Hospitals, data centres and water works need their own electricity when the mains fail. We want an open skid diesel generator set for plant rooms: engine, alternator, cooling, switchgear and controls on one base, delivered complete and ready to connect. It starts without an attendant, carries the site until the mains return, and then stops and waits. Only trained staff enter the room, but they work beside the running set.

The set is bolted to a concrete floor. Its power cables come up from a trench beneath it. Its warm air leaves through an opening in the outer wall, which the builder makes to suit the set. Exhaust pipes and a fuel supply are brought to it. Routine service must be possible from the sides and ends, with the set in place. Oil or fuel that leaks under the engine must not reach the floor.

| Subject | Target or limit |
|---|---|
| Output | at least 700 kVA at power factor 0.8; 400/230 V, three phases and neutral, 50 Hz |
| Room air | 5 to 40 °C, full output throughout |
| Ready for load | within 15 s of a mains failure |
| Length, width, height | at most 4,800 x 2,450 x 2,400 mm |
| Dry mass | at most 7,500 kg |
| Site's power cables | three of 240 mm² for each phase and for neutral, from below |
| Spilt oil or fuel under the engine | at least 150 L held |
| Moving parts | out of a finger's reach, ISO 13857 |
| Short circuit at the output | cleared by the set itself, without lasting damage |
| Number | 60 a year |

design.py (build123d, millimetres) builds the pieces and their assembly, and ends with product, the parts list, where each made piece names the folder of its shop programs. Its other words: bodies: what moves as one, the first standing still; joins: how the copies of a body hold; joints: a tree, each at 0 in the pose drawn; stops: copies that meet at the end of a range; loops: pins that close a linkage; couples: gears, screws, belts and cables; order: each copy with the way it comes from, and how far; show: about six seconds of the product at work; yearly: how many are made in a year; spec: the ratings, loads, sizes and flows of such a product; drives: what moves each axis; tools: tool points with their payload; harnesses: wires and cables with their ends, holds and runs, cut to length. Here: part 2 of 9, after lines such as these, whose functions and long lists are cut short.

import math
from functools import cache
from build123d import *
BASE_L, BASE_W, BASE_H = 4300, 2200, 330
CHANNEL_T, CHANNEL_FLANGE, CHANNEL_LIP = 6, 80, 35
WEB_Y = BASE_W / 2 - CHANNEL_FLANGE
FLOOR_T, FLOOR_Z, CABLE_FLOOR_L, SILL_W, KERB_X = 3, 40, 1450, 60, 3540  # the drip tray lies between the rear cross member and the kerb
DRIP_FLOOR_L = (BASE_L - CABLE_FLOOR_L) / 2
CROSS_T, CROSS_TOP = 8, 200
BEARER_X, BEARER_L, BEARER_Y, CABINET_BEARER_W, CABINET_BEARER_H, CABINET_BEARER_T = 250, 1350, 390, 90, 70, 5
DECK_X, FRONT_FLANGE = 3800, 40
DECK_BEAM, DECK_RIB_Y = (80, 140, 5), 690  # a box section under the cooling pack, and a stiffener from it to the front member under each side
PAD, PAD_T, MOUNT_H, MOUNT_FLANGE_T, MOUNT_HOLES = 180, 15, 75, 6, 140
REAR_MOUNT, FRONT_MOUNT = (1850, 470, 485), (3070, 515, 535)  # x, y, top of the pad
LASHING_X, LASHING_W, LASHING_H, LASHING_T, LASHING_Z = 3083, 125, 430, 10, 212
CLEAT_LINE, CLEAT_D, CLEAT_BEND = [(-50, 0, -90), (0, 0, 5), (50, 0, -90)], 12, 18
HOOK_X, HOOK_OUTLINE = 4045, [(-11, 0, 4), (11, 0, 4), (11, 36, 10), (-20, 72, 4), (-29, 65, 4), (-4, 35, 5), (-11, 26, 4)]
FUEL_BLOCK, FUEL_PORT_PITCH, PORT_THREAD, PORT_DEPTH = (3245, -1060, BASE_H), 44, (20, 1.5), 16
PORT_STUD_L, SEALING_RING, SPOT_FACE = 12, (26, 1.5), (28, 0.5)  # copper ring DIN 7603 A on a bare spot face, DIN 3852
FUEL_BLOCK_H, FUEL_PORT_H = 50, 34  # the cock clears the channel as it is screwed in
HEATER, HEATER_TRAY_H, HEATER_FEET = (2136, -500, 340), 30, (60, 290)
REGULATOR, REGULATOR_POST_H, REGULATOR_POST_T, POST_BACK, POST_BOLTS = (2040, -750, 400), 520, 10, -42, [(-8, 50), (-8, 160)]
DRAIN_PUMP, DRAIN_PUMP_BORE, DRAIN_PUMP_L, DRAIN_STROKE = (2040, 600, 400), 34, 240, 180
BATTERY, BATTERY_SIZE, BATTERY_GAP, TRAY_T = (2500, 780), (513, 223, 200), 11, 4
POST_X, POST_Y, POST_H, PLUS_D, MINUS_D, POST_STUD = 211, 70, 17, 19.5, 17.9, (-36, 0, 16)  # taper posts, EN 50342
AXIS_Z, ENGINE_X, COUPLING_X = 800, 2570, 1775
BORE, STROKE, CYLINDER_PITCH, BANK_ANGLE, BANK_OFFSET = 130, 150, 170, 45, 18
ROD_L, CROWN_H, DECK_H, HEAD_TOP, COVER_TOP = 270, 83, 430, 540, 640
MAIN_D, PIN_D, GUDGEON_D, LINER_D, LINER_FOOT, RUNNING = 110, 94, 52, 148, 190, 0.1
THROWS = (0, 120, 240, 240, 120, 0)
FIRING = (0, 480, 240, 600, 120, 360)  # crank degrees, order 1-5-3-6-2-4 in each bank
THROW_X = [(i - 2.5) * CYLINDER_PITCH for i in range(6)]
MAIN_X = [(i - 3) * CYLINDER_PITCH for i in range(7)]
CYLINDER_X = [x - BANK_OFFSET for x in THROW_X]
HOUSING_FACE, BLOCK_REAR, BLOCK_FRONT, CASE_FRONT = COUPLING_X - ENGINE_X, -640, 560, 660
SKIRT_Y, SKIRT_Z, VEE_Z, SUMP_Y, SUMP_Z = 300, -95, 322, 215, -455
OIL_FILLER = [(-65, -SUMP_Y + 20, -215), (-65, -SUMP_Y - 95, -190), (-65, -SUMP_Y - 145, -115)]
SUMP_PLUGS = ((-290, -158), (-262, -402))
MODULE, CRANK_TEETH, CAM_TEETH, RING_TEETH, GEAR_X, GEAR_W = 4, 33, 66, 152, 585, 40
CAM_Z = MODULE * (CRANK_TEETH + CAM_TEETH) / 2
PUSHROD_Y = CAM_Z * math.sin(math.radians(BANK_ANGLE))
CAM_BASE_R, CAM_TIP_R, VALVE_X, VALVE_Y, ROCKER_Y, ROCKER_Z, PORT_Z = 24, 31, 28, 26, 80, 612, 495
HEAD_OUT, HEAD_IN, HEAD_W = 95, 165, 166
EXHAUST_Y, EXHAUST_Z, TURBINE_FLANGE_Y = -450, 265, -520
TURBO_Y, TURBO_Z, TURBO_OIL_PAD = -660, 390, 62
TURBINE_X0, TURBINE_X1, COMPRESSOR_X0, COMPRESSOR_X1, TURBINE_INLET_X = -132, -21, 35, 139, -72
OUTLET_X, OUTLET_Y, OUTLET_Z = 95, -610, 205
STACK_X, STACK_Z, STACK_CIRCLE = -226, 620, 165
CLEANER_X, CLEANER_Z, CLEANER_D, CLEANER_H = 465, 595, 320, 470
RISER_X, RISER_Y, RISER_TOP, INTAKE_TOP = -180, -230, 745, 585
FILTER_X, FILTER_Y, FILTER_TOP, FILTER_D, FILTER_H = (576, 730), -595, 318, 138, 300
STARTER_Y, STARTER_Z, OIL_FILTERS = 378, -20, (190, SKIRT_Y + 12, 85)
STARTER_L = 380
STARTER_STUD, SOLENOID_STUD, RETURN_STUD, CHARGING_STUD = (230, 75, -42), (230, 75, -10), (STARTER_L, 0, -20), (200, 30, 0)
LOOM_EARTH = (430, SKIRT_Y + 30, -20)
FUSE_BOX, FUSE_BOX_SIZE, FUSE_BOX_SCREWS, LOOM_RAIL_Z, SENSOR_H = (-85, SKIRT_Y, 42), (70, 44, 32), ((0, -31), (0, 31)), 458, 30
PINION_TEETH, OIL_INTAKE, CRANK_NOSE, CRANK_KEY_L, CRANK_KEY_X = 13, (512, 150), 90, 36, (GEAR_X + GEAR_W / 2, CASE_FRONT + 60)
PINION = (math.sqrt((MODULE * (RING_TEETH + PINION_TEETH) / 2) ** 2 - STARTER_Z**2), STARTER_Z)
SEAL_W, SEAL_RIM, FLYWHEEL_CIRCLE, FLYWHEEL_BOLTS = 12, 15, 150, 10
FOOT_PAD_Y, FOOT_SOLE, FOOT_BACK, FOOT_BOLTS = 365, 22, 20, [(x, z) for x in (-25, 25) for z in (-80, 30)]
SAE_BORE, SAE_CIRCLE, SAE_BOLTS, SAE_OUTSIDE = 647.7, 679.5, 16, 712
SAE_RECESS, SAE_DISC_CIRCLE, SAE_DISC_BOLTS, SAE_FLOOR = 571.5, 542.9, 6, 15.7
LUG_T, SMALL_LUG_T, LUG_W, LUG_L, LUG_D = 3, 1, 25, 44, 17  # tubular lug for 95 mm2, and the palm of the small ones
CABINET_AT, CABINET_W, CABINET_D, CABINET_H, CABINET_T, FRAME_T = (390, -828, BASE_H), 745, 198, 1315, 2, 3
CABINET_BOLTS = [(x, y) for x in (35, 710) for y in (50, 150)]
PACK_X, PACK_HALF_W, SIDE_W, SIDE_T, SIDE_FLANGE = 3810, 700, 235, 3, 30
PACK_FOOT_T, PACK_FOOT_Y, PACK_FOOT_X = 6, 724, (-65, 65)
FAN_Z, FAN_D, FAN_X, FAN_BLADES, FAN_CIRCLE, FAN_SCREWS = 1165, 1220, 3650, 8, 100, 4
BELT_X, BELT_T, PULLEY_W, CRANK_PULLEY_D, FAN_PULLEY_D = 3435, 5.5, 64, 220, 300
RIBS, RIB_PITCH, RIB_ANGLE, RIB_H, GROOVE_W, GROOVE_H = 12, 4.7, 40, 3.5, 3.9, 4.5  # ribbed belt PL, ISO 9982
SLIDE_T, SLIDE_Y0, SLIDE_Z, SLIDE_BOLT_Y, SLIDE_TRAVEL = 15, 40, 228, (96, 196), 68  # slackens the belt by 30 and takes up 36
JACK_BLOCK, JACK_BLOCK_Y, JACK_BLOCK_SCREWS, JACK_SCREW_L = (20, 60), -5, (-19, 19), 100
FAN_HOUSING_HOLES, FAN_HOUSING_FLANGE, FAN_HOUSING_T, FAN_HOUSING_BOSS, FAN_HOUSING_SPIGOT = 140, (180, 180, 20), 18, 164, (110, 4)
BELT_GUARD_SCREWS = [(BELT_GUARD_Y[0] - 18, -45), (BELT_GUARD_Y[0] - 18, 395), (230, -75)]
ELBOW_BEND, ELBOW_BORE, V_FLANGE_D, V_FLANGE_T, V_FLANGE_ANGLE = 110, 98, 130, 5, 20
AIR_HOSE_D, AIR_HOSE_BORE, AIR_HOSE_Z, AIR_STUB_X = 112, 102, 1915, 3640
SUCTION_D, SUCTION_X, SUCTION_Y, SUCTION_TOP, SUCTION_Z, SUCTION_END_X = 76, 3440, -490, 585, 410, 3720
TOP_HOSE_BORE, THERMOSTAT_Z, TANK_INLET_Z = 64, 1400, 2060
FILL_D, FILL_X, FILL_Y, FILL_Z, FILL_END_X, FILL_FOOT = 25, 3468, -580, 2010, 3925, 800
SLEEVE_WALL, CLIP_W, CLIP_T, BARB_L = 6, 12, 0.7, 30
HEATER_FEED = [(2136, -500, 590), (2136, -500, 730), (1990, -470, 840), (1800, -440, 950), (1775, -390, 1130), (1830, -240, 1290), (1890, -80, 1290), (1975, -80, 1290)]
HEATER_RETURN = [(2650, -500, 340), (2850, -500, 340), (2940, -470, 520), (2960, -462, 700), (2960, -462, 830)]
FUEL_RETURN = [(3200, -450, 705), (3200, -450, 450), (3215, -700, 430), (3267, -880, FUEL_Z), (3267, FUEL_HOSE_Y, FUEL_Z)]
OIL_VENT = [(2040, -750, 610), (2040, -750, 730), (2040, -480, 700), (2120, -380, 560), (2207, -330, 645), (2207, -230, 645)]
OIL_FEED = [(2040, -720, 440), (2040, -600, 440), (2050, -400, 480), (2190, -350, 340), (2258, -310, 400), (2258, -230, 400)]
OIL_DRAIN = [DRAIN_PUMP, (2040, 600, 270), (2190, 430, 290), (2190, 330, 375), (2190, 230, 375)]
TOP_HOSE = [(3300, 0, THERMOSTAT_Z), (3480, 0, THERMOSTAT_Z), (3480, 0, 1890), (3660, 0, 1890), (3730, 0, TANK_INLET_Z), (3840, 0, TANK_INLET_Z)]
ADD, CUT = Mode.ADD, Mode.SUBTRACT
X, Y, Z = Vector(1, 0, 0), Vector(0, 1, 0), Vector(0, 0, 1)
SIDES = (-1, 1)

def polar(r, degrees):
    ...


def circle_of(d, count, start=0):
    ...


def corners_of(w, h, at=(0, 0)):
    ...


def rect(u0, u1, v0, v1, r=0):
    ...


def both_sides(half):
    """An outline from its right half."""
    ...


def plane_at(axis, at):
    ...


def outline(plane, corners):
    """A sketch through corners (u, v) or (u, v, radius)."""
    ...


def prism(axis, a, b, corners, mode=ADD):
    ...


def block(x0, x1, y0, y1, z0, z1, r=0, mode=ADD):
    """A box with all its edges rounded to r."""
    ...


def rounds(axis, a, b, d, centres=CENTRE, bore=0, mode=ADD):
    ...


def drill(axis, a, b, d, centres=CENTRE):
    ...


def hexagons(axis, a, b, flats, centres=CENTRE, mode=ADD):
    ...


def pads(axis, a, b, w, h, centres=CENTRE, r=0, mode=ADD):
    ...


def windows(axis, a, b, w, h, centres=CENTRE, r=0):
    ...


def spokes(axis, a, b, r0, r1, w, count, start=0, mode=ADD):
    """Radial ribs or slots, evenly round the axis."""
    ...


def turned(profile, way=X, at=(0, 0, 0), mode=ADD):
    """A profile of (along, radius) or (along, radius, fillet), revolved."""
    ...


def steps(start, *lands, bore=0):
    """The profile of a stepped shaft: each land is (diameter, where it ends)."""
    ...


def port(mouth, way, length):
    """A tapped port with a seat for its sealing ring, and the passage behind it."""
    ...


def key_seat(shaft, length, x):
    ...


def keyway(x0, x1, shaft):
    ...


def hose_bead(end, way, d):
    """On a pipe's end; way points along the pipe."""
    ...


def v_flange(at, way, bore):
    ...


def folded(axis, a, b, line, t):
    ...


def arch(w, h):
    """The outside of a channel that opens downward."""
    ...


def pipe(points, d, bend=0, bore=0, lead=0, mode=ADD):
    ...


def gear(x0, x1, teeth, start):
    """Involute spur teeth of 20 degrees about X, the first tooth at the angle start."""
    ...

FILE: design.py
def make_drip_floor():
    with BuildPart() as part:
        block(0, DRIP_FLOOR_L, -WEB_Y, WEB_Y, 0, FLOOR_T)
    return part.part


def make_alternator_bearer():
    with BuildPart() as part:
        folded("X", 0, BEARER_L, arch(PAD, BASE_H - PAD_T - CROSS_TOP), CROSS_T)
    return part.part


def make_cabinet_bearer():
    with BuildPart() as part:
        folded("Y", 0, WEB_Y - BEARER_Y - PAD / 2, arch(CABINET_BEARER_W, CABINET_BEARER_H), CABINET_BEARER_T)
        drill("Z", 0, CABINET_BEARER_H, 11, [(0, WEB_Y + CABINET_AT[1] + y) for _, y in CABINET_BOLTS[:2]])
    return part.part


def make_radiator_deck():
    with BuildPart() as part:
        folded("Y", -WEB_Y, WEB_Y, [(BASE_L - FRONT_FLANGE - DECK_X, 0), (0, 0), (0, -70)], CHANNEL_T)
        drill("Z", -CHANNEL_T, 0, 13.5, [(PACK_X - DECK_X + k * SIDE_W + x, s * PACK_FOOT_Y) for k in (0.5, 1.5) for x in PACK_FOOT_X for s in SIDES])
    return part.part


def make_deck_beam():
    w, h, t = DECK_BEAM
    with BuildPart() as part:
        prism("Y", -WEB_Y, WEB_Y, rect(-w / 2, w / 2, -h, 0, 2 * t))
        prism("Y", -WEB_Y, WEB_Y, rect(t - w / 2, w / 2 - t, t - h, -t, t), CUT)
        drill("Z", -h, t - h, 8)  # vents it for welding
    return part.part


def make_pedestal_half(top):
    """Two of them, welded along the back, make a column that is open to the side."""
    w, d, h, lip = PAD / 2 - 3, PAD / 2 - 5, (top - PAD_T - CROSS_TOP) / 2, 40
    with BuildPart() as part:
        folded("Z", -h, h, [(w - lip, -d), (w, -d), (w, d), (0, d)], CHANNEL_T)
    return part.part


def make_mount_pad():
    with BuildPart() as part:
        pads("Z", -PAD_T, 0, PAD, PAD, r=8)
        drill("Z", -PAD_T, 0, 12, corners_of(MOUNT_HOLES, MOUNT_HOLES))
    return part.part


def make_lashing_plate():
    with BuildPart() as part:
        prism("Y", -LASHING_T, 0, rect(-LASHING_W / 2, LASHING_W / 2, 0, LASHING_H, 3))
    return part.part


def make_lashing_cleat(line=CLEAT_LINE, bend=CLEAT_BEND):
    with BuildPart() as part:
        pipe(line, CLEAT_D, bend)
    return part.part


def make_lashing_hook():
    with BuildPart() as part:
        prism("Y", -LASHING_T, 0, HOOK_OUTLINE)
    return part.part


def make_lashing_lug():
    with BuildPart() as part:
        prism("Z", 0, 35, [(0, 0), (-145, 0), (-145, -12), (-90, -25), (0, -12)])
    return part.part


def make_heater_tray():
    with BuildPart() as part:
        folded("X", -190, 325, arch(200, HEATER_TRAY_H), 4)
        drill("Z", 0, HEATER_TRAY_H, 8, [(x, s * 75) for x in HEATER_FEET for s in SIDES])
    return part.part


def make_preheater():
    """Heater vessel on two feet, with its terminal cap, thermostat box and outlet valve."""
    foot, outlet = CROSS_TOP + HEATER_TRAY_H - HEATER[2], HEATER_RETURN[0][0] - HEATER[0]
    with BuildPart() as part:
        turned([(-45, 0), (-45, 62, 10), (35, 62), (35, 54), (340, 54, 20), (340, 16), (outlet, 16), (outlet, 11), (outlet + BARB_L, 11), (outlet + BARB_L, 0)])
        for x in HEATER_FEET:
            rounds("X", x - 12, x + 12, 118)
            prism("X", x - 10, x + 10, both_sides([(88, foot), (88, foot + 6), (35, foot + 6), (35, -30)]))
        hexagons("X", 440, 485, 46)
        block(350, 425, -35, 35, 10, 95, 6)
        rounds("Z", 0, 100, 44)
        hexagons("Y", -85, -30, 22, [(-15, 40)])
        pipe([(20, 30, 45), (40, 30, 68), (360, 20, 75)], 10, 20)
        turned(steps(-20, (96, 320), (16, outlet + BARB_L)), mode=CUT)
        drill("Z", 0, 100, 16)
        drill("Z", foot, foot + 6, 9, [(x, s * 75) for x in HEATER_FEET for s in SIDES])
    return part.part


def make_preheater_pump():
    top = HEATER_FEED[0][2] - HEATER[2]
    with BuildPart() as part:
        turned([(100, 0), (100, 24), (120, 24), (135, 44, 8), (200, 44, 12), (210, 20), (top, 20), (top, 11), (top + BARB_L, 11), (top + BARB_L, 0)], Z)
        turned([(0, 0), (0, 30), (70, 30, 8), (70, 0)], -Y, (0, 0, 168))
        hexagons("Z", 218, 240, 44)
        drill("Z", 100, top + BARB_L, 16)
    return part.part


def make_regulator_post():
    with BuildPart() as part:
        folded("Y", -28, 12, [(-80, 0), (0, 0), (0, REGULATOR_POST_H)], REGULATOR_POST_T)
        drill("X", -REGULATOR_POST_T, 0, 9, [(y, REGULATOR[2] - CROSS_TOP + z) for y, z in POST_BOLTS])
    return part.part


def make_oil_regulator():
    with BuildPart() as part:
        block(POST_BACK, 42, -30, 30, 0, 210, 6)
        windows("Y", -30, -20, 48, 170, [(0, 105)], 6)
        rounds("X", 42, 58, 40, [(0, 130)])
        rounds("Y", -33, -30, 8, [(s * 31, z) for s in SIDES for z in (15, 75, 135, 195)])
        rounds("Z", 210, 210 + BARB_L, 10)
        rounds("Y", 30, 30 + BARB_L, 10, [(0, 40)])
        block(-24, 34, -15, 24, 8, 202, mode=CUT)
        drill("Z", 200, 210 + BARB_L, 6)
        drill("Y", 20, 30 + BARB_L, 6, [(0, 40)])
        drill("X", POST_BACK, POST_BACK + 15, 8, POST_BOLTS)
    return part.part


def make_sight_glass():
    with BuildPart() as part:
        pads("Y", -24, -20, 48, 170, [(0, 105)], 6)
    return part.part


def make_drain_pump():
    """Empties the sump for an oil change. Its valves are left out."""
    bore, top = DRAIN_PUMP_BORE, DRAIN_PUMP_L
    spout = [(0, 0, top - 25), (70, 0, top - 25), (70, 0, top - 65)]
    with BuildPart() as part:
        turned(steps(-BARB_L, (10, 0), (bore + 10, 15), (bore + 4, top - 12), (bore + 10, top)), Z)
        rounds("X", POST_BACK, 0, 18, POST_BOLTS)
        pipe(spout, 14, 20)
        turned(steps(-BARB_L, (7, 10), (bore, top - 10), (8, top)), Z, mode=CUT)
        pipe(spout, 10, 20, mode=CUT)
        drill("X", POST_BACK, POST_BACK + 15, 8, POST_BOLTS)
    return part.part


def make_drain_plunger():
    grip = DRAIN_PUMP_L + 35
    with BuildPart() as part:
        turned(steps(10, (DRAIN_PUMP_BORE - RUNNING, DRAIN_PUMP_L - 10 - DRAIN_STROKE), (8 - RUNNING, grip)), Z)
        rounds("Y", -40, 40, 18, [(0, grip)])
    return part.part


COCK_PORT, RETURN_PORT, HOSE_PORTS = (-50, -8, FUEL_PORT_H), (FUEL_PORT_PITCH / 2, -8, FUEL_BLOCK_H), [(s * FUEL_PORT_PITCH / 2, 25, FUEL_PORT_H) for s in SIDES]
FUEL_PORTS = [(COCK_PORT, X, 32), (RETURN_PORT, -Z, 24), *((mouth, -Y, 37) for mouth in HOSE_PORTS)]  # mouth, way, length of its passage


def make_fuel_block():
    """Feed: from the cock at its end to the first hose. Return: from the second hose to the coupling on top."""
    with BuildPart() as part:
        block(-50, 45, -25, 25, 0, FUEL_BLOCK_H)
        for mouth, way, length in FUEL_PORTS:
            port(mouth, way, length)
    return part.part


def make_hose_tail():
    with BuildPart() as part:
        hexagons("Z", 0, 10, 27)
        turned(steps(-PORT_STUD_L, (20, 0), (16, 10 + BARB_L)), Z)
        drill("Z", -PORT_STUD_L, 10 + BARB_L, 12)
    return part.part


def make_fuel_cock():
    with BuildPart() as part:
        turned(steps(-PORT_STUD_L, (20, 0), (26, 15), (34, 55), (26, 70)), -X)
        hexagons("X", -85, -68, 30)
        rounds("Z", 0, 24, 16, [(-35, 0)])
        drill("X", -85, PORT_STUD_L, 12)
        drill("Z", -11, 24, 14, [(-35, 0)])
    return part.part


def make_fuel_cock_lever():
    with BuildPart() as part:
        rounds("Z", -11, 24, 13.9)
        prism("Z", 24, 28, rect(-80, 10, -9, 9, 6))
        drill("X", -10, 10, 8)
    return part.part


def make_fuel_coupling():
    with BuildPart() as part:
        turned(steps(-PORT_STUD_L, (20, 0), (28, 80)), Z)
        hexagons("Z", 0, 16, 32)
        turned([(-35, 0), (-35, 24), (-10, 24), (-10, 36), (40, 36, 6), (40, 0)], -Y, (0, 0, 100))
        drill("Z", -PORT_STUD_L, 100, 12)
        drill("Y", -40, 8, 14, [(0, 100)])
    return part.part


BATTERY_TRAY = (BATTERY_SIZE[0] + BATTERY_GAP / 2 + 0.5, BATTERY_SIZE[1] / 2 + TRAY_T + 0.5)  # half length, half width


def make_battery_tray():
    half_l, half_w = BATTERY_TRAY
    with BuildPart() as part:
        folded("X", -half_l, half_l, [(-half_w, 40), (-half_w, 0), (half_w, 0), (half_w, 40)], TRAY_T)
        drill("Z", 0, TRAY_T, 11, [(0, s * 70) for s in SIDES])
    return part.part


def make_battery_stop():
    with BuildPart() as part:
        block(0, TRAY_T, -BATTERY_TRAY[1], BATTERY_TRAY[1], 0, 40)
    return part.part


def taper_post(d):  # 1 in 9, EN 50342
    return [(0, 0), (0, d / 2), (POST_H, (d - POST_H / 9) / 2), (POST_H, 0)]


def make_post_clamp(d):
    x, _, top = POST_STUD
    with BuildPart() as part:
        prism("Z", 2, top, rect(x - 14, 28, -14, 14, 10))
        rounds("Z", top, top + 20, 10, [(x, 0)])
        hexagons("Y", -20, 20, 10, [(17, 9)])
        turned(taper_post(d), Z, mode=CUT)
    return part.part


def make_battery():
    length, width, height = BATTERY_SIZE
    with BuildPart() as part:
        pads("Z", 0, height, length, width, r=10)
        chamfer(part.edges().group_by(Axis.Z)[0], 5)
        for y, d in ((-POST_Y, PLUS_D), (POST_Y, MINUS_D)):
            turned(taper_post(d), Z, (POST_X, y, height))
        rounds("Z", height, height + 4, 26, [(-150 + 60 * i, 0) for i in range(6)])
    return part.part


def make_battery_clamp():
    with BuildPart() as part:
        pads("Z", 0, 6, 140, 200, r=10)
        drill("Z", 0, 6, 11, [(0, s * 70) for s in SIDES])
    return part.part


# ================================================================ Engine (one bought unit)
# Pieces of a cylinder have z along its axis and +y toward the vee. The far bank is the near one, turned half round.

NEAR_BANK, HALF_TURN = Rot(BANK_ANGLE, 0, 0), Rot(0, 0, 180)
BANKS = (Location(), HALF_TURN)
CYLINDERS = [bank * Pos(x, 0, 0) * NEAR_BANK for bank in BANKS for x in CYLINDER_X]


def on_engine(point):
    return Vector(*point) - Vector(ENGINE_X, 0, AXIS_Z)


def bank_point(inward, up):
    """(y, z) of a place on the near bank."""
    p = (NEAR_BANK * Pos(0, inward, up)).position
    return p.Y, p.Z


def barb(end, toward, d):
    """A hose's spigot with its boss, on a piece of the engine."""
    way = (Vector(*toward) - Vector(*end)).normalized()
    turned(steps(-20, (d + 12, 0), (d, BARB_L)), way, on_engine(end))
    turned(steps(-30, (d - 4, BARB_L)), way, on_engine(end), CUT)


def make_cylinder_block():
    outer, inner = bank_point(-HEAD_OUT - 8, DECK_H), bank_point(HEAD_IN, DECK_H)
    shoulder, valley = (-SKIRT_Y, outer[1] + outer[0] + SKIRT_Y, 30), (inner[0] + inner[1] - VEE_Z, VEE_Z)
    with BuildPart() as cylinder:
        turned(steps(130, (BORE + 4, LINER_FOOT), (LINER_D, 250), (LINER_D + 14, DECK_H - 30), (LINER_D, DECK_H - 10), (LINER_D + 12, DECK_H)), Z)
        rounds("Z", PUSHROD_Y, DECK_H, 14, [(s * VALVE_X, PUSHROD_Y) for s in SIDES])
    with BuildPart() as part:
        prism("X", BLOCK_REAR, BLOCK_FRONT, both_sides([(-SKIRT_Y, SKIRT_Z), shoulder, outer, inner, valley]))
        for s in SIDES:  # sump rail, oil gallery, ribs and core plugs
            block(BLOCK_REAR + 20, 420, s * (SKIRT_Y - 10), s * (SKIRT_Y + 14), SKIRT_Z, SKIRT_Z + 22, 4)
            rounds("X", BLOCK_REAR + 20, 420, 36, [(s * (SKIRT_Y - 6), 105)])
            pads("Y", s * SKIRT_Y, s * (SKIRT_Y + 7), 14, 180, [(x, 10) for x in MAIN_X[:5]])
            rounds("Y", s * SKIRT_Y, s * (SKIRT_Y + 8), 34, [(x + 45, -15) for x in THROW_X[:4]], bore=20)
        turned(steps(SKIRT_Y - LOOM_EARTH[1], (24, 0), (10, 15)), Y, LOOM_EARTH)
        bay = both_sides([(200, SKIRT_Z), (275, -50), (275, 110), (150, 115), (60, 205), (40, 250)])
        for x in THROW_X:
            prism("X", x - 65, x + 65, bay, CUT)
        prism("X", BLOCK_REAR + 60, MAIN_X[0] - 20, bay, CUT)
        with Locations(*CYLINDERS):
            add(cylinder.part, mode=CUT)
        block(MAIN_X[0] - 20, MAIN_X[-1] + 20, -105, 105, SKIRT_Z, 0, mode=CUT)
        drill("X", BLOCK_REAR, BLOCK_FRONT, MAIN_D + 8)
        drill("X", MAIN_X[0] - 30, BLOCK_FRONT, 2 * CAM_TIP_R + 4, [(0, CAM_Z)])
        drill("Y", SKIRT_Y - 14, SKIRT_Y, 6, [(FUSE_BOX[0] + x, FUSE_BOX[2] + z) for x, z in FUSE_BOX_SCREWS])
        x, y = OIL_INTAKE  # from the pick-up to the pump, and from the pump along the far gallery to the filters
        drill("Z", SKIRT_Z, -28, 28, [(x, y)])
        drill("X", x - 3, BLOCK_FRONT, 24, [(y, -45)])
        drill("X", x - 14, BLOCK_FRONT, 26, [(y, 105)])
        drill("Y", y - 2, SKIRT_Y - 3, 20, [(x, 105)])
        drill("X", MAIN_X[0], x + 2, 16, [(SKIRT_Y - 12, 105)])
    return part.part


def make_main_cap():
    with BuildPart() as part:
        prism("X", -20, 20, both_sides([(105, 0), (105, -75), (55, -75), (35, -92)]))
        hexagons("Z", -88, -75, 27, [(0, s * 82) for s in SIDES])
        drill("X", -20, 20, MAIN_D + 8)
    return part.part


def make_main_shell():  # both halves as one ring
    with BuildPart() as part:
        rounds("X", -22.9, 22.9, MAIN_D + 8, bore=MAIN_D)
    return part.part


def make_liner():
    with BuildPart() as part:
        turned(steps(LINER_FOOT, (LINER_D, DECK_H - 10), (LINER_D + 12, DECK_H), bore=BORE), Z)
    return part.part


def make_crankshaft():
    journal, throw = MAIN_D - RUNNING, STROKE / 2
    with BuildPart() as crank:
        for x in (-62, 37):
            with BuildSketch(plane_at("X", x)):
                with BuildLine():
                    Polyline(polar(125, -25), (66, 10), (60, throw))
                    ThreePointArc((60, throw), (0, throw + 60), (-60, throw))
                    Polyline((-60, throw), (-66, 10), polar(125, 205))
                    ThreePointArc(polar(125, 205), (0, -125), polar(125, -25))
                make_face()
            extrude(amount=25, dir=X)
        rounds("X", -37, 37, PIN_D - RUNNING, [(0, throw)])
    with BuildPart() as part:
        turned(steps(BLOCK_REAR - 45, (190, BLOCK_REAR - 25), (journal, MAIN_X[0] + 23)))
        for x, angle in zip(THROW_X, THROWS):
            with Locations(Pos(x, 0, 0) * Rot(-angle, 0, 0)):
                add(crank.part)
            rounds("X", x + 62, x + 108, journal)
        turned(steps(MAIN_X[-1] + 23, (journal, GEAR_X), (CRANK_NOSE, CASE_FRONT + 110)))
        for x in CRANK_KEY_X:
            key_seat(CRANK_NOSE, CRANK_KEY_L, x)
        drill("X", BLOCK_REAR - 45, BLOCK_REAR - 25, 18, circle_of(FLYWHEEL_CIRCLE, FLYWHEEL_BOLTS))
    return part.part


def make_connecting_rod():  # cap, bolts and shells in one with the rod
    with BuildPart() as part:
        prism("X", -12, 12, both_sides([(30, 40), (20, ROD_L - 20)]))
        rounds("X", -17.5, 17.5, PIN_D + 32)
        pads("X", -17.5, 17.5, 140, 56, r=8)
        rounds("X", -17.5, 17.5, GUDGEON_D + 24, [(0, ROD_L)])
        for s in SIDES:
            windows("X", s * 5, s * 12, 24, 145, [(0, 150)], 10)
        drill("X", -18, 18, PIN_D)
        drill("X", -18, 18, GUDGEON_D, [(0, ROD_L)])
    return part.part


def make_piston():  # pin and rings in one with the piston
    r = (BORE - RUNNING) / 2
    lands = [(z + dz, r - dr) for z in (42, 54, 66) for dz, dr in ((0, 1), (0, 0), (4, 0), (4, 1))]
    with BuildPart() as part:
        turned([(-55, r - 8), (-55, r), (34, r), (34, r - 1), *lands, (CROWN_H, r - 1), (CROWN_H, 40), (CROWN_H - 16, 40), (CROWN_H - 20, 36), (CROWN_H - 20, 0), (-35, 0), (-35, r - 8)], Z)
        windows("Z", -55, 45, 37, 96, r=6)
        rounds("X", -20, 20, GUDGEON_D - RUNNING)
    return part.part


def make_camshaft():
    with BuildPart() as lobe:
        rounds("X", -8, 8, 2 * CAM_BASE_R)
        prism("X", -8, 8, [polar(CAM_BASE_R - 0.2, 39), (0, 37.6, 12), polar(CAM_BASE_R - 0.2, 141)])
    # The exhaust lobe tops 255 crank degrees after firing, the inlet lobe 465.
    lobes = [Pos(x + s * (BANK_OFFSET + dx), 0, 0) * Rot(-s * BANK_ANGLE + (fire - s * BANK_ANGLE + top) / 2, 0, 0)
             for x, fire in zip(THROW_X, FIRING) for s in SIDES for dx, top in ((-VALVE_X, 255), (VALVE_X, 465))]
    with BuildPart() as part:
        rounds("X", MAIN_X[0] - 20, GEAR_X + GEAR_W, 40)
        for x in MAIN_X:
            rounds("X", x - 20, x + 20, 2 * CAM_TIP_R + 4 - RUNNING)
        rounds("X", BLOCK_FRONT + RUNNING, GEAR_X, 80)
        with Locations(*lobes):
            add(lobe.part)
    return part.part


def make_crank_gear():
    with BuildPart() as part:
        gear(0, GEAR_W, CRANK_TEETH, 90)
        drill("X", 0, GEAR_W, CRANK_NOSE)
        keyway(0, GEAR_W, CRANK_NOSE)
    return part.part


def make_cam_gear():
    with BuildPart() as part:
        gear(0, GEAR_W, CAM_TEETH, 270 + 180 / CAM_TEETH)
        rounds("X", GEAR_W, CASE_FRONT - 20 - GEAR_X - RUNNING, 70)
        drill("X", 0, 2 * GEAR_W, 40, [(0, 0), *circle_of(160, 6)])
    return part.part


def make_cylinder_head():
    valves = corners_of(2 * VALVE_X, 2 * VALVE_Y)
    with BuildPart() as part:
        prism("Z", DECK_H, HEAD_TOP, rect(-HEAD_W / 2, HEAD_W / 2, -HEAD_OUT, HEAD_IN, 14))
        hexagons("Z", HEAD_TOP, HEAD_TOP + 12, 17, [(s * 72, y) for s in SIDES for y in (-78, 30, 148)])
        block(-14, 14, ROCKER_Y - 14, ROCKER_Y + 14, HEAD_TOP, ROCKER_Z + 14)
        rounds("X", -40, 40, 18, [(ROCKER_Y, ROCKER_Z)])
        drill("Z", DECK_H, DECK_H + 6, 41, valves)
        drill("Z", DECK_H, PORT_Z, 34, valves)
        drill("Y", -VALVE_Y - 20, HEAD_IN, 40, [(-VALVE_X, PORT_Z)])
        drill("Y", -HEAD_OUT, VALVE_Y + 20, 40, [(VALVE_X, PORT_Z)])
        drill("Z", PORT_Z, HEAD_TOP, 9, valves)
        drill("Z", DECK_H, HEAD_TOP, 14, [(0, 0), *((s * VALVE_X, PUSHROD_Y) for s in SIDES)])
    return part.part


def make_valve_pair():
    seat = DECK_H + 6
    coils = [(HEAD_TOP, 15), (HEAD_TOP + 44, 15)]
    with BuildPart() as part:
        pads("Z", ROCKER_Z - 22, ROCKER_Z - 10, 16, 2 * VALVE_Y + 18, r=6)
        for s in SIDES:
            turned([(seat - 5, 0), (seat - 5, 20), (seat, 20), (seat, 16), (seat + 10, 4.5), (HEAD_TOP, 4.5), *coils, (HEAD_TOP + 44, 4.5), (ROCKER_Z - 20, 4.5), (ROCKER_Z - 20, 0)], Z, (0, s * VALVE_Y, 0))
    return part.part


def make_rocker():
    tail = PUSHROD_Y - ROCKER_Y + 6
    with BuildPart() as part:
        prism("X", -9, 9, [(-ROCKER_Y - 8, -10), (tail, -10), (tail, -2), (0, 13), (-ROCKER_Y - 8, 0)])
        rounds("X", -12, 12, 32)
        drill("X", -12, 12, 18)
    return part.part


def make_pushrod():
    foot = PUSHROD_Y + CAM_TIP_R + 0.3
    with BuildPart() as part:
        turned(steps(foot, (14, foot + 110), (11, ROCKER_Z - 10)), Z)
    return part.part


def make_injector():
    with BuildPart() as part:
        turned(steps(DECK_H, (14, HEAD_TOP), (24, HEAD_TOP + 45), (12, HEAD_TOP + 60)), Z)
    return part.part


def make_injection_pump():  # with its line to the head
    y, z = bank_point(HEAD_IN, DECK_H + 14)
    with BuildPart() as part:
        turned(steps(VEE_Z, (56, VEE_Z + 14), (40, VEE_Z + 75), (18, VEE_Z + 95)), Z, (0, -50, 0))
        prism("Z", VEE_Z + 30, VEE_Z + 68, rect(15, 55, -68, -32, 4))
        pipe([(0, -50, VEE_Z + 90), (0, -50, z + 30), (0, y + 30, z + 30), (0, y, z)], 8, 20)
    return part.part


def cover_body(wall):
    half, nose, outward, inward, top = 61 - wall, 42 - wall, 88 - wall, 162 - wall, COVER_TOP - wall
    with BuildPart() as body:
        extrude(outline(Plane.XY.offset(HEAD_TOP), both_sides([(nose, -outward), (half, -10, 60), (half - 5, inward)])), top - HEAD_TOP, dir=Z, taper=3)
        split(bisect_by=Plane((0, -outward, HEAD_TOP), z_dir=Y.rotate(Axis.X, -9)))
        ends = [edge for i in (0, -1) for edge in body.faces().sort_by(Axis.Y)[i].edges() if edge.center().Z > HEAD_TOP + 1]
        fillet({*ends, *body.edges().group_by(Axis.Z)[-1]}, 14 - wall)
    return body.part


def make_rocker_cover():
    with BuildPart() as part:
        add(cover_body(0))
        add(cover_body(4), mode=CUT)
    return part.part


def make_breather():
    """Crankcase breather, on a rocker cover."""
    y, z = bank_point(10, COVER_TOP)
    with BuildPart() as part:
        pipe([(0, y, z), (0, y - 22, z + 22), (0, y - 22, z + 70)], 36, 25)
        turned([(50, 0), (50, 36), (62, 36), (62, 28), (80, 28), (80, 33), (125, 33, 14), (125, 0)], Z, (0, y - 22, z))
    return part.part


def make_sump():
    rear, step, shallow = BLOCK_REAR + 55, 350, -290
    with BuildPart() as part:
        prism("Y", -SUMP_Y, SUMP_Y, [(rear, SKIRT_Z), (rear, SUMP_Z, 30), (step, SUMP_Z, 30), (step + 50, shallow, 30), (BLOCK_FRONT - 5, shallow, 30), (BLOCK_FRONT - 5, SKIRT_Z)])
        fillet([e for s in (0, -1) for e in part.faces().sort_by(Axis.Y)[s].edges() if e.center().Z < SKIRT_Z - 1], 16)
        prism("Z", SKIRT_Z - 16, SKIRT_Z, rect(BLOCK_REAR + 20, BLOCK_FRONT, -SKIRT_Y, SKIRT_Y, 20))
        hexagons("Z", SKIRT_Z - 25, SKIRT_Z - 16, 17, [(-590 + 85 * i, s * (SKIRT_Y - 16)) for i in range(14) for s in SIDES])
        for s in SIDES:
            pads("Y", s * SUMP_Y, s * (SUMP_Y + 7), 120, 250, [(x, -305) for x in (-480, -290, -80, 130)], 12)
        pipe(OIL_FILLER, 50, 40)
        hexagons("Z", SUMP_Z - 35, SUMP_Z, 32, [(143, -170)])
        rounds("Y", -SUMP_Y - 10, -SUMP_Y, 36, SUMP_PLUGS)
        hexagons("Y", -SUMP_Y - 18, -SUMP_Y - 10, 22, SUMP_PLUGS)
        prism("Y", 8 - SUMP_Y, SUMP_Y - 8, [(rear + 8, SKIRT_Z), (rear + 8, SUMP_Z + 8, 30), (step - 6, SUMP_Z + 8, 30), (step + 44, shallow + 8, 30), (BLOCK_FRONT - 13, shallow + 8, 30), (BLOCK_FRONT - 13, SKIRT_Z)], CUT)
        pipe(OIL_FILLER, 42, 40, mode=CUT)
        for hose in (OIL_VENT, OIL_FEED, OIL_DRAIN):
            barb(hose[-1], hose[-2], 10)
    return part.part


def make_oil_filler_cap():
    with BuildPart() as part:
        turned([(-10, 0), (-10, 20.5), (0, 20.5), (0, 32), (18, 32, 6), (18, 0)], Z)
        pads("Z", 18, 30, 50, 8, r=3)
    return part.part


def make_oil_pump():  # an inner-gear pump round the crankshaft; its rotors are left out
    y, t = OIL_INTAKE[1], GEAR_X - BLOCK_FRONT - 2
    with BuildPart() as part:
        prism("X", 0, t, [(-95, -78, 40), (y + 30, -78, 25), (y + 30, 135, 25), (60, 135, 20), (-95, 95, 60)])
        drill("X", 0, t, MAIN_D + 1)
        for z in (-45, 105):
            windows("X", 0, t - 6, 80, 28, [(y - 26, z)], 13)
    return part.part


def make_oil_pick_up():
    (x, y), floor = OIL_INTAKE, SUMP_Z + 30
    line = [(x, y, SKIRT_Z), (x, y, -240), (0, y - 60, -240), (0, y - 60, floor + 10)]
    with BuildPart() as part:
        pipe(line, 34, 70)
        pads("Z", SKIRT_Z - 8, SKIRT_Z, 36, 80, [(x, y)], 12)
        turned([(0, 0), (0, 80), (14, 80, 6), (40, 15), (40, 0)], Z, (0, y - 60, floor))
        turned([(2, 0), (2, 76), (12, 76), (36, 13), (36, 0)], Z, (0, y - 60, floor), CUT)
        pipe(line, 28, 70, mode=CUT)
        windows("Z", floor, floor + 2, 100, 4, [(0, y - 60 + 8 * i) for i in range(-6, 7)])
    return part.part


def make_crank_seal(shaft):
    r, rim = shaft / 2, shaft / 2 + SEAL_RIM
    with BuildPart() as part:
        turned([(0, r + 2), (0, rim), (SEAL_W, rim), (SEAL_W, rim - 2.5), (2.5, rim - 2.5), (2.5, r + 4), (9, r + 4), (7.5, r)], Z)
    return part.part

def make_flywheel_housing():
    """SAE 0: bore 647.7, sixteen M12 on 679.5."""
    length, foot_x = BLOCK_REAR - HOUSING_FACE, REAR_MOUNT[0] - COUPLING_X
    with BuildPart() as part:
        turned([(0, 0), (0, SAE_OUTSIDE / 2), (length, SAE_OUTSIDE / 2, 14), (length, 0)])
        prism("X", 8, length - 8, both_sides([(FOOT_PAD_Y, -130, 10), (FOOT_PAD_Y, 215, 15), (290, 305, 15)]))
        for s in SIDES:
            windows("Y", s * (FOOT_PAD_Y - 8), s * FOOT_PAD_Y, 105, 110, [(length / 2, 140)], 12)
        turned(steps(0, (SAE_BORE, length - 20), (MAIN_D + 2 * SEAL_RIM, length - 20 + SEAL_W), (MAIN_D + 4, length)), mode=CUT)
        drill("X", length - 75, length, MODULE * (PINION_TEETH + 2) + 3, [PINION])
        drill("X", 0, 30, 12, circle_of(SAE_CIRCLE, SAE_BOLTS, 180 / SAE_BOLTS))
        for s in SIDES:
            drill("Y", s * (FOOT_PAD_Y - 30), s * FOOT_PAD_Y, 16, [(foot_x + x, z) for x, z in FOOT_BOLTS])
    return part.part


def make_flywheel():
    """SAE 18: recess 571.5, six M16 on 542.9, its floor 15.7 inside the housing's face."""
    back = BLOCK_REAR - 45 - HOUSING_FACE
    with BuildPart() as part:
        turned([(60, 0), (60, 225), (SAE_FLOOR, 240), (SAE_FLOOR, SAE_RECESS / 2), (8, SAE_RECESS / 2), (8, 302), (back - 25, 302), (back - 25, 280), (back, 280), (back, 0)])
        hexagons("X", 48, 60, 27, circle_of(FLYWHEEL_CIRCLE, FLYWHEEL_BOLTS))
        rounds("X", back, back + 19, 18, circle_of(FLYWHEEL_CIRCLE, FLYWHEEL_BOLTS))
        drill("X", SAE_FLOOR, SAE_FLOOR + 35, 16, circle_of(SAE_DISC_CIRCLE, SAE_DISC_BOLTS))
    return part.part


def make_starter_ring():
    with BuildPart() as part:
        gear(-25, 0, RING_TEETH, 0)
        drill("X", -25, 0, 560)
    return part.part


def make_starter():
    x, y, z = STARTER_STUD
    with BuildPart() as part:
        turned([(0, 0), (0, 60), (20, 60), (20, 48), (90, 48), (90, 58), (STARTER_L, 58, 14), (STARTER_L, 0)])
        turned([(60, 0), (60, 34), (x, 34, 8), (x, 0)], at=(0, y, z + 17))
        rounds("X", 0, 20, 56, [(PINION[0] - STARTER_Y, 0)])
        for at in (STARTER_STUD, RETURN_STUD):
            turned(steps(0, (10, 25)), X, at)
            pads("X", at[0] - 8, at[0] + 2 * LUG_T, 3, 14, [(at[1] + s * (LUG_W / 2 + 1.6), at[2] - 5) for s in SIDES])  # ribs keep the lug from turning
        turned(steps(0, (6, 14)), X, SOLENOID_STUD)
    return part.part


def make_starter_pinion():
    with BuildPart() as part:
        gear(-41, -19, PINION_TEETH, 0)
        rounds("X", -19, 0, 36)
    return part.part


def make_lifting_bracket():
    """Rear lifting eye, with the coolant gallery's end."""
    x = on_engine(HEATER_FEED[-1]).X
    with BuildPart() as part:
        prism("X", x + 10, x + 60, both_sides([(80, VEE_Z), (125, 420, 20), (125, 520, 20), (50, 575, 30)]))
        drill("X", x, x + 60, 50, [(0, 525)])
        barb(HEATER_FEED[-1], HEATER_FEED[-2], 22)
    return part.part


SLIDE_BOLTS, JACK_SCREWS = [(y, SLIDE_Z) for y in SLIDE_BOLT_Y], [(JACK_BLOCK_Y, SLIDE_Z + z) for z in JACK_BLOCK_SCREWS]
CASE_THREADS = {12: corners_of(FAN_HOUSING_HOLES, FAN_HOUSING_HOLES, (0, FAN_Z - AXIS_Z)) + SLIDE_BOLTS, 8: BELT_GUARD_SCREWS + JACK_SCREWS}


def make_gear_case():
    with BuildPart() as part:
        prism("X", BLOCK_FRONT, CASE_FRONT, both_sides([(490, SKIRT_Z, 20), (490, 150, 40), (390, 230, 30), (390, 440, 40), (220, 500, 30)]))
        fillet(part.faces().sort_by(Axis.X)[-1].edges(), 10)
        prism("X", BLOCK_FRONT, CASE_FRONT - 20, both_sides([(280, SKIRT_Z + 12, 20), (280, 250, 20), (90, 345, 20)]), CUT)
        turned(steps(BLOCK_FRONT, (CRANK_NOSE + 4, CASE_FRONT - SEAL_W), (CRANK_NOSE + 2 * SEAL_RIM, CASE_FRONT)), mode=CUT)
        drill("X", CASE_FRONT - FAN_HOUSING_SPIGOT[1] - 1, CASE_FRONT, FAN_HOUSING_SPIGOT[0], [(0, FAN_Z - AXIS_Z)])
        for d, centres in CASE_THREADS.items():
            drill("X", CASE_FRONT - 18, CASE_FRONT, d, centres)
        barb(FUEL_RETURN[0], FUEL_RETURN[1], 16)
    return part.part


def ribbed(x, r, depth=GROOVE_H):
    """The corners of a pulley's grooves, or of the belt's ribs, about the belt's middle x."""
    top = GROOVE_W / 2
    foot = top - depth * math.tan(math.radians(RIB_ANGLE / 2))
    return [(x + (i - (RIBS - 1) / 2) * RIB_PITCH + u, r - v) for i in range(RIBS) for u, v in ((-top, 0), (-foot, depth), (foot, depth), (top, 0))]


def make_crank_pulley():
    """Viscous damper and fan belt pulley."""
    belt, bore = BELT_X - ENGINE_X - CASE_FRONT, CRANK_NOSE / 2
    r, a, b = CRANK_PULLEY_D / 2, belt - PULLEY_W / 2, belt + PULLEY_W / 2
    with BuildPart() as part:
        turned([(20, bore), (20, 170, 5), (80, 170, 5), (80, 70), (a, 70), (a, r), *ribbed(belt, r), (b, r), (b, r - 15), (a + 14, r - 15), (a + 14, 0), (110, 0), (110, bore)])
        keyway(20, 110, CRANK_NOSE)
    return part.part


def make_front_foot():
    """Its origin is on its mount; the block lies toward +y."""
    wall, top = FRONT_MOUNT[1] - SKIRT_Y, 300
    with BuildPart() as part:
        prism("Z", 0, 22, both_sides([(45, -60, 25), (75, 20, 30), (58, wall - 16)]))
        prism("X", -58, 58, [(wall - 40, 0), (wall - 16, 0), (wall, 100), (wall, top), (wall - 22, top, 8), (wall - 22, 110)])
        prism("X", -10, 10, [(30, 20), (wall - 20, 20), (wall - 15, top - 15), (wall - 40, top - 15, 10)])
        hexagons("Y", wall - 33, wall - 22, 24, corners_of(72, 120, (0, 200)))
        drill("Z", 0, 22, 22)
    return part.part


def make_exhaust_manifold():
    x0, x1 = CYLINDER_X[0] - 62, CYLINDER_X[-1] + 62
    log = (EXHAUST_Y, EXHAUST_Z)
    with BuildPart() as port:
        pads("Y", -HEAD_OUT - 14, -HEAD_OUT, 140, 100, [(0, PORT_Z - 8)], 18)
        rounds("Y", -HEAD_OUT - 62, -HEAD_OUT, 22, [(s * 43, PORT_Z - 42) for s in SIDES])
        hexagons("Y", -HEAD_OUT - 74, -HEAD_OUT - 62, 17, [(s * 43, PORT_Z - 42) for s in SIDES])
    with BuildPart() as passage:
        rounds("Y", -HEAD_OUT - 35, -HEAD_OUT, 36, [(VALVE_X, PORT_Z)])
    with BuildPart() as part:
        turned([(x0, 0), (x0, 38, 18), (x1, 38, 18), (x1, 0)], at=(0, *log))
        for x in CYLINDER_X[3:]:  # sliding joints
            rounds("X", x - 97, x - 73, 88, [(EXHAUST_Y - 7, EXHAUST_Z - 7)])
        with Locations(*CYLINDERS[:6]):
            add(port.part)
        pads("Y", TURBINE_FLANGE_Y, EXHAUST_Y, 84, 66, [(TURBINE_INLET_X, EXHAUST_Z)], 14)
        pads("Y", TURBINE_FLANGE_Y, TURBINE_FLANGE_Y + 14, 135, 90, [(TURBINE_INLET_X, EXHAUST_Z + 10)], 12)
        prism("X", x0 - 20, x1 + 20, [bank_point(y, z) for y, z, _ in rect(-HEAD_OUT, 0, DECK_H, COVER_TOP)], CUT)
        drill("X", x0 + 10, x1 - 10, 58, [log])
        with Locations(*CYLINDERS[:6]):
            add(passage.part, mode=CUT)
        drill("Y", TURBINE_FLANGE_Y, EXHAUST_Y, 50, [(TURBINE_INLET_X, EXHAUST_Z)])
    return part.part


def make_intake_manifold(riser_x):
    x0, x1 = CYLINDER_X[0] - 60, CYLINDER_X[-1] + 60
    low, high = bank_point(HEAD_IN, PORT_Z - 32), bank_point(HEAD_IN, HEAD_TOP)
    with BuildPart() as passage:
        rounds("Y", HEAD_IN, HEAD_IN + 40, 40, [(-VALVE_X, PORT_Z)])
    with BuildPart() as part:
        prism("X", x0, x1, [low, high, (high[0], high[1] + 22), (-300, 548, 4), (-300, INTAKE_TOP, 12), (-140, INTAKE_TOP, 8), (-140, 490, 20)])
        block(x0 + 10, x1 - 10, -306, -295, 558, 566, 2)
        turned([(INTAKE_TOP - 5, 0), (INTAKE_TOP - 5, 66), (INTAKE_TOP + 30, 57), (RISER_TOP - 70, 57), (RISER_TOP - 70, AIR_HOSE_BORE / 2), (RISER_TOP, AIR_HOSE_BORE / 2), (RISER_TOP, 0)], Z, (riser_x, RISER_Y, 0))
        prism("X", x0 + 8, x1 - 8, [(low[0], low[1] + 12), (high[0] + 8, high[1] + 4), (high[0] + 8, high[1] + 26), (-290, 552), (-290, INTAKE_TOP - 8), (-150, INTAKE_TOP - 8), (-150, 496)], CUT)
        hose_bead((riser_x, RISER_Y, RISER_TOP), -Z, AIR_HOSE_BORE)
        drill("Z", INTAKE_TOP - 10, RISER_TOP, 92, [(riser_x, RISER_Y)])
        with Locations(*CYLINDERS[:6]):
            add(passage.part, mode=CUT)
    return part.part


def make_turbine_housing():
    """Turbocharger pieces have their origin on its axis. The scroll is a ring set off that axis."""
    x, flange, port = TURBINE_INLET_X, TURBINE_FLANGE_Y - TURBO_Y, EXHAUST_Z - TURBO_Z
    throat = [(x, flange, port), (x, 20, port), (x, -35, -65)]
    with BuildPart() as part:
        turned([(x - 45, 0), (x - 45, 116, 42), (x + 42, 116, 42), (x + 42, 0)], at=(0, -4, -14))
        turned(steps(TURBINE_X0, (128, x), (160, TURBINE_X1)))
        pipe(throat, 68, 60)
        pads("Y", flange - 14, flange, 135, 90, [(x, port + 10)], 12)
        hexagons("Y", flange - 24, flange - 14, 16, corners_of(108, 62, (x, port + 10)))
        rounds("X", x - 27, x + 27, 190, [(-4, -14)], mode=CUT)
        drill("X", TURBINE_X0, x, 100)
        drill("X", x, TURBINE_X1, 24)
        pipe(throat, 50, 60, mode=CUT)
    return part.part


def make_turbo_centre():
    with BuildPart() as part:
        turned(steps(TURBINE_X1, (130, TURBINE_X1 + 10), (96, COMPRESSOR_X0 - 10), (124, COMPRESSOR_X0)))
        pads("Z", -TURBO_OIL_PAD, TURBO_OIL_PAD, 30, 44, [((TURBINE_X1 + COMPRESSOR_X0) / 2, 0)], 6)
        drill("X", TURBINE_X1, COMPRESSOR_X0, 18)
        drill("Z", -TURBO_OIL_PAD, 0, 14, [((TURBINE_X1 + COMPRESSOR_X0) / 2, 0)])
    return part.part


def make_turbo_drain():
    """Returns the bearings' oil to the block."""
    x, wall, low = (TURBINE_X1 + COMPRESSOR_X0) / 2, -SKIRT_Y - TURBO_Y, -330
    line = [(x, 0, -TURBO_OIL_PAD), (x, 0, -235), (x - 40, wall - 60, low), (x - 40, wall, low)]
    with BuildPart() as part:
        pipe(line, 22, 50, 18)
        pads("Y", wall - 8, wall, 44, 36, [line[-1][::2]], 10)
        drill("Y", wall - 8, wall, 16, [line[-1][::2]])
    return part.part


def make_turbo_rotor():
    with BuildPart() as part:
        turned([(-110, 0), (-110, 12), (-75, 18), (-55, 46), (-50, 46), (-50, 9), (62, 9), (62, 54), (66, 54), (85, 20), (120, 12), (120, 0)])
        spokes("X", -105, -53, 8, 45, 2, 11)
        spokes("X", 64, 112, 8, 52, 2, 12)
    return part.part


def make_compressor_housing():
    outlet, foot = (OUTLET_X, OUTLET_Y - TURBO_Y), OUTLET_Z - TURBO_Z
    with BuildPart() as part:
        turned([(COMPRESSOR_X0 + 10, 0), (COMPRESSOR_X0 + 10, 138, 38), (COMPRESSOR_X1 - 12, 138, 38), (COMPRESSOR_X1 - 12, 0)], at=(0, -8, 0))
        turned(steps(COMPRESSOR_X0, (236, COMPRESSOR_X0 + 14), (176, COMPRESSOR_X1)))
        turned([(foot, 0), (foot, 55), (foot + 30, 50), (-70, 42), (-70, 0)], Z, (*outlet, 0))
        v_flange((*outlet, foot), Z, ELBOW_BORE)
        rounds("X", COMPRESSOR_X0 + 24, COMPRESSOR_X1 - 26, 236, [(-8, 0)], mode=CUT)
        turned(steps(COMPRESSOR_X0, (24, 80), (120, COMPRESSOR_X1)), mode=CUT)
        turned([(foot, 0), (foot, 46), (-80, 30), (-80, 0)], Z, (*outlet, 0), CUT)
    return part.part


def make_intake_elbow():
    top, vent_y = CLEANER_Z - TURBO_Z, bank_point(10, COVER_TOP)[0] - 22 - TURBO_Y
    line = [(COMPRESSOR_X1, 0, 0), (CLEANER_X, 0, 0), (CLEANER_X, 0, top)]
    with BuildPart() as part:
        pipe(line, 166, 160)
        for x in (COMPRESSOR_X1 + 6, 272, 290):  # band clamps
            rounds("X", x, x + 10, 172)
        turned([(top - 35, 0), (top - 35, 86), (top - 14, 96), (top - 14, 114), (top, 114), (top, 0)], Z, (CLEANER_X, 0, 0))
        turned([(60, 0), (60, 44), (104, 44), (104, 36), (114, 36), (114, 42), (126, 42), (126, 28), (150, 28), (150, 34), (195, 34, 14), (195, 0)], Z, (210, 10, 0))  # breather valve
        pipe([(210, 10, 170), (210, vent_y, 170), (CYLINDER_X[3] + 33, vent_y, 170)], 22, 60)
        pipe(line, 154, 160, mode=CUT)
        rounds("Z", 80, 100, 18, [(330, -10)])
    return part.part


def make_service_indicator():
    with BuildPart() as part:
        turned([(0, 0), (0, 20), (45, 20, 6), (45, 8), (60, 8), (60, 0)], Z)
    return part.part


def make_air_cleaner():
    r, top = CLEANER_D / 2, CLEANER_H
    with BuildPart() as part:
        turned([(0, 77), (0, 105), (30, 105), (30, r, 14), (75, r), (75, r - 5), (top - 45, r - 5), (top - 45, r), (top, r, 18), (top, 0), (top - 20, 0), (top - 20, 110), (50, 110), (50, 77)], Z)
        for z0, z1 in ((80, 240), (260, top - 50)):  # gaps between the pleats
            spokes("Z", z0, z1, 105, r, 4, 36, mode=CUT)
    return part.part


def make_exhaust_elbow():
    top = STACK_Z - TURBO_Z
    line = [(TURBINE_X0, 0, 0), (STACK_X, 0, 0), (STACK_X, 0, top)]
    with BuildPart() as part:
        pipe(line, 118, 85)
        turned([(top - 110, 0), (top - 110, 58), (top - 22, 68), (top - 22, 100), (top, 100), (top, 0)], Z, (STACK_X, 0, 0))
        pipe(line, 104, 85, mode=CUT)
        drill("Z", top - 22, top, 12, [(STACK_X + x, y) for x, y in circle_of(STACK_CIRCLE, 4, 45)])
    return part.part


def make_control_unit():
    """The engine's governor on its bracket over the vee."""
    with BuildPart() as part:
        folded("X", -108, 200, [(155, 0), (155, 145), (-155, 145), (-155, 0)], 6)
        rounds("Z", 145, 205, 30, corners_of(230, 220, (46, 0)))
        block(-112, 204, -150, 150, 205, 220, 4)
        block(-104, 196, -135, 135, 215, 290, 10)
        pads("Y", -145, 120, 70, 80, [(46 + i * 115, 272) for i in (-1, 0, 1)], 18)
    return part.part


def make_filter_head():
    a, b = FILTER_X
    y, z = FILTER_Y, FILTER_TOP
    with BuildPart() as part:
        block(a + 10, b + 35, y - 35, y + 35, z + 115, z + 170, 14)
        for x in FILTER_X:
            turned([(0, 0), (0, 62), (18, 62, 6), (24, 34), (130 if x == b else 70, 32), (130 if x == b else 70, 0)], Z, (x, y, z))
        block(a, b, y - 22, y + 28, z + 35, z + 62, 8)
        block(a - 10, a + 75, y + 10, -390, z + 30, z + 110)
        block(a + 15, a + 70, y - 25, y + 60, z + 40, z + 245, 10)
        rounds("X", a - 100, a + 20, 30, [(y + 48, z + 66)])
        turned(steps(z + 165, (34, z + 215), (14, z + 240), (32, z + 258)), Z, (b - 10, y, 0))  # hand priming pump
        turned(steps(z + 165, (28, z + 205), (16, z + 275)), Z, (b - 55, y, 0))  # pressure sensor
        hexagons("X", b + 35, b + 47, 24, [(y, z + 142)])
    return part.part


def make_filter():
    r = FILTER_D / 2
    with BuildPart() as part:
        turned([(0, 0), (0, r + 1), (8, r + 1), (8, r), (FILTER_H, r, 16), (FILTER_H, 0)], -Z)
        turned(steps(12, (FILTER_D - 4, FILTER_H - 16), bore=FILTER_D - 20), -Z, mode=CUT)
        turned(steps(0, (40, FILTER_H - 16)), -Z, mode=CUT)
    return part.part


def make_oil_filter_head():
    with BuildPart() as part:
        block(-150, 150, 0, 185, 0, 45, 8)
    return part.part


def make_oil_cooler():
    with BuildPart() as part:
        block(90, 245, -510, -240, 193, 571, 20)
        block(0, 100, -375, -260, 240, 420)
        block(170, 250, -500, -400, 30, 145, 8)
        rounds("Z", 140, 200, 60, [(205, -440)])
        pads("Y", -508, -500, 70, 10, [(210, z) for z in (55, 88, 120)])
    return part.part


def make_coolant_pump():
    """Its origin is on the gear case's face, at the crankshaft."""
    face, y, z = ENGINE_X + CASE_FRONT, -390, -75
    inlet = [(120, y, z), (SUCTION_X - face, y - 30, z), (SUCTION_X - face, SUCTION_Y, z - 15), (SUCTION_X - face, SUCTION_Y, SUCTION_TOP + 10 - AXIS_Z)]
    fill = (FILL_X - face, FILL_Y)
    with BuildPart() as part:
        turned([(30, 0), (30, 70), (60, 112, 20), (150, 112, 30), (165, 50), (245, 50, 20), (245, 0)], at=(0, y, z))
        rounds("X", 0, 40, 90, [(y, z + 35)])
        turned(steps(0, (84, 150), (112, 168)), Z, (105, y - 45, z))
        rounds("Y", SUCTION_Y - 45, y, 88, [(inlet[-1][0], z - 15)])
        rounds("Z", inlet[-1][2], z - 15, SUCTION_D, [inlet[-1][:2]])
        pipe([(*inlet[-1][:2], -135), (*fill, -175)], 30)
        turned(steps(-205, (40, -150), (FILL_D, -110)), Z, (*fill, 0))
        hose_bead((*fill, -110), -Z, FILL_D)
        hexagons("X", 140, 168, 17, [(y + u, z + v) for u, v in circle_of(160, 4, 45)])
        turned(steps(70, (190, 135), (70, 232)), at=(0, y, z), mode=CUT)
        drill("Y", SUCTION_Y - 36, y, 60, [(inlet[-1][0] - 5, z - 15)])
        drill("Z", inlet[-1][2], z - 15, SUCTION_D - 12, [inlet[-1][:2]])
        pipe([(*inlet[-1][:2], -135), (*fill, -175)], 16, mode=CUT)
        drill("Z", -190, -110, 19, [fill])
    return part.part


def make_thermostat_housing():
    z, end = THERMOSTAT_Z - AXIS_Z, TOP_HOSE[0][0] - ENGINE_X
    with BuildPart() as part:
        block(BLOCK_FRONT + 5, CASE_FRONT - 15, -190, 190, 500, 530)
        block(BLOCK_FRONT - 10, CASE_FRONT - 5, -200, 200, 515, z + 50, 22)
        turned(steps(CASE_FRONT - 10, (80, end), (TOP_HOSE_BORE, end + 40)), at=(0, 0, z))
        hose_bead((end + 40, 0, z), -X, TOP_HOSE_BORE)
        block(BLOCK_FRONT, CASE_FRONT - 15, -190, 190, 530, z + 40, 14, CUT)
        drill("X", CASE_FRONT - 30, end + 40, 54, [(0, z)])
    return part.part


def make_charging_alternator():  # flanged to the gear case
    with BuildPart() as part:
        turned([(0, 0), (0, 60), (25, 60), (25, 80, 8), (200, 80, 20), (200, 0)])
        spokes("X", 45, 95, 70, 85, 8, 16, mode=CUT)
        turned(steps(0, (8, 20)), X, CHARGING_STUD)
    return part.part
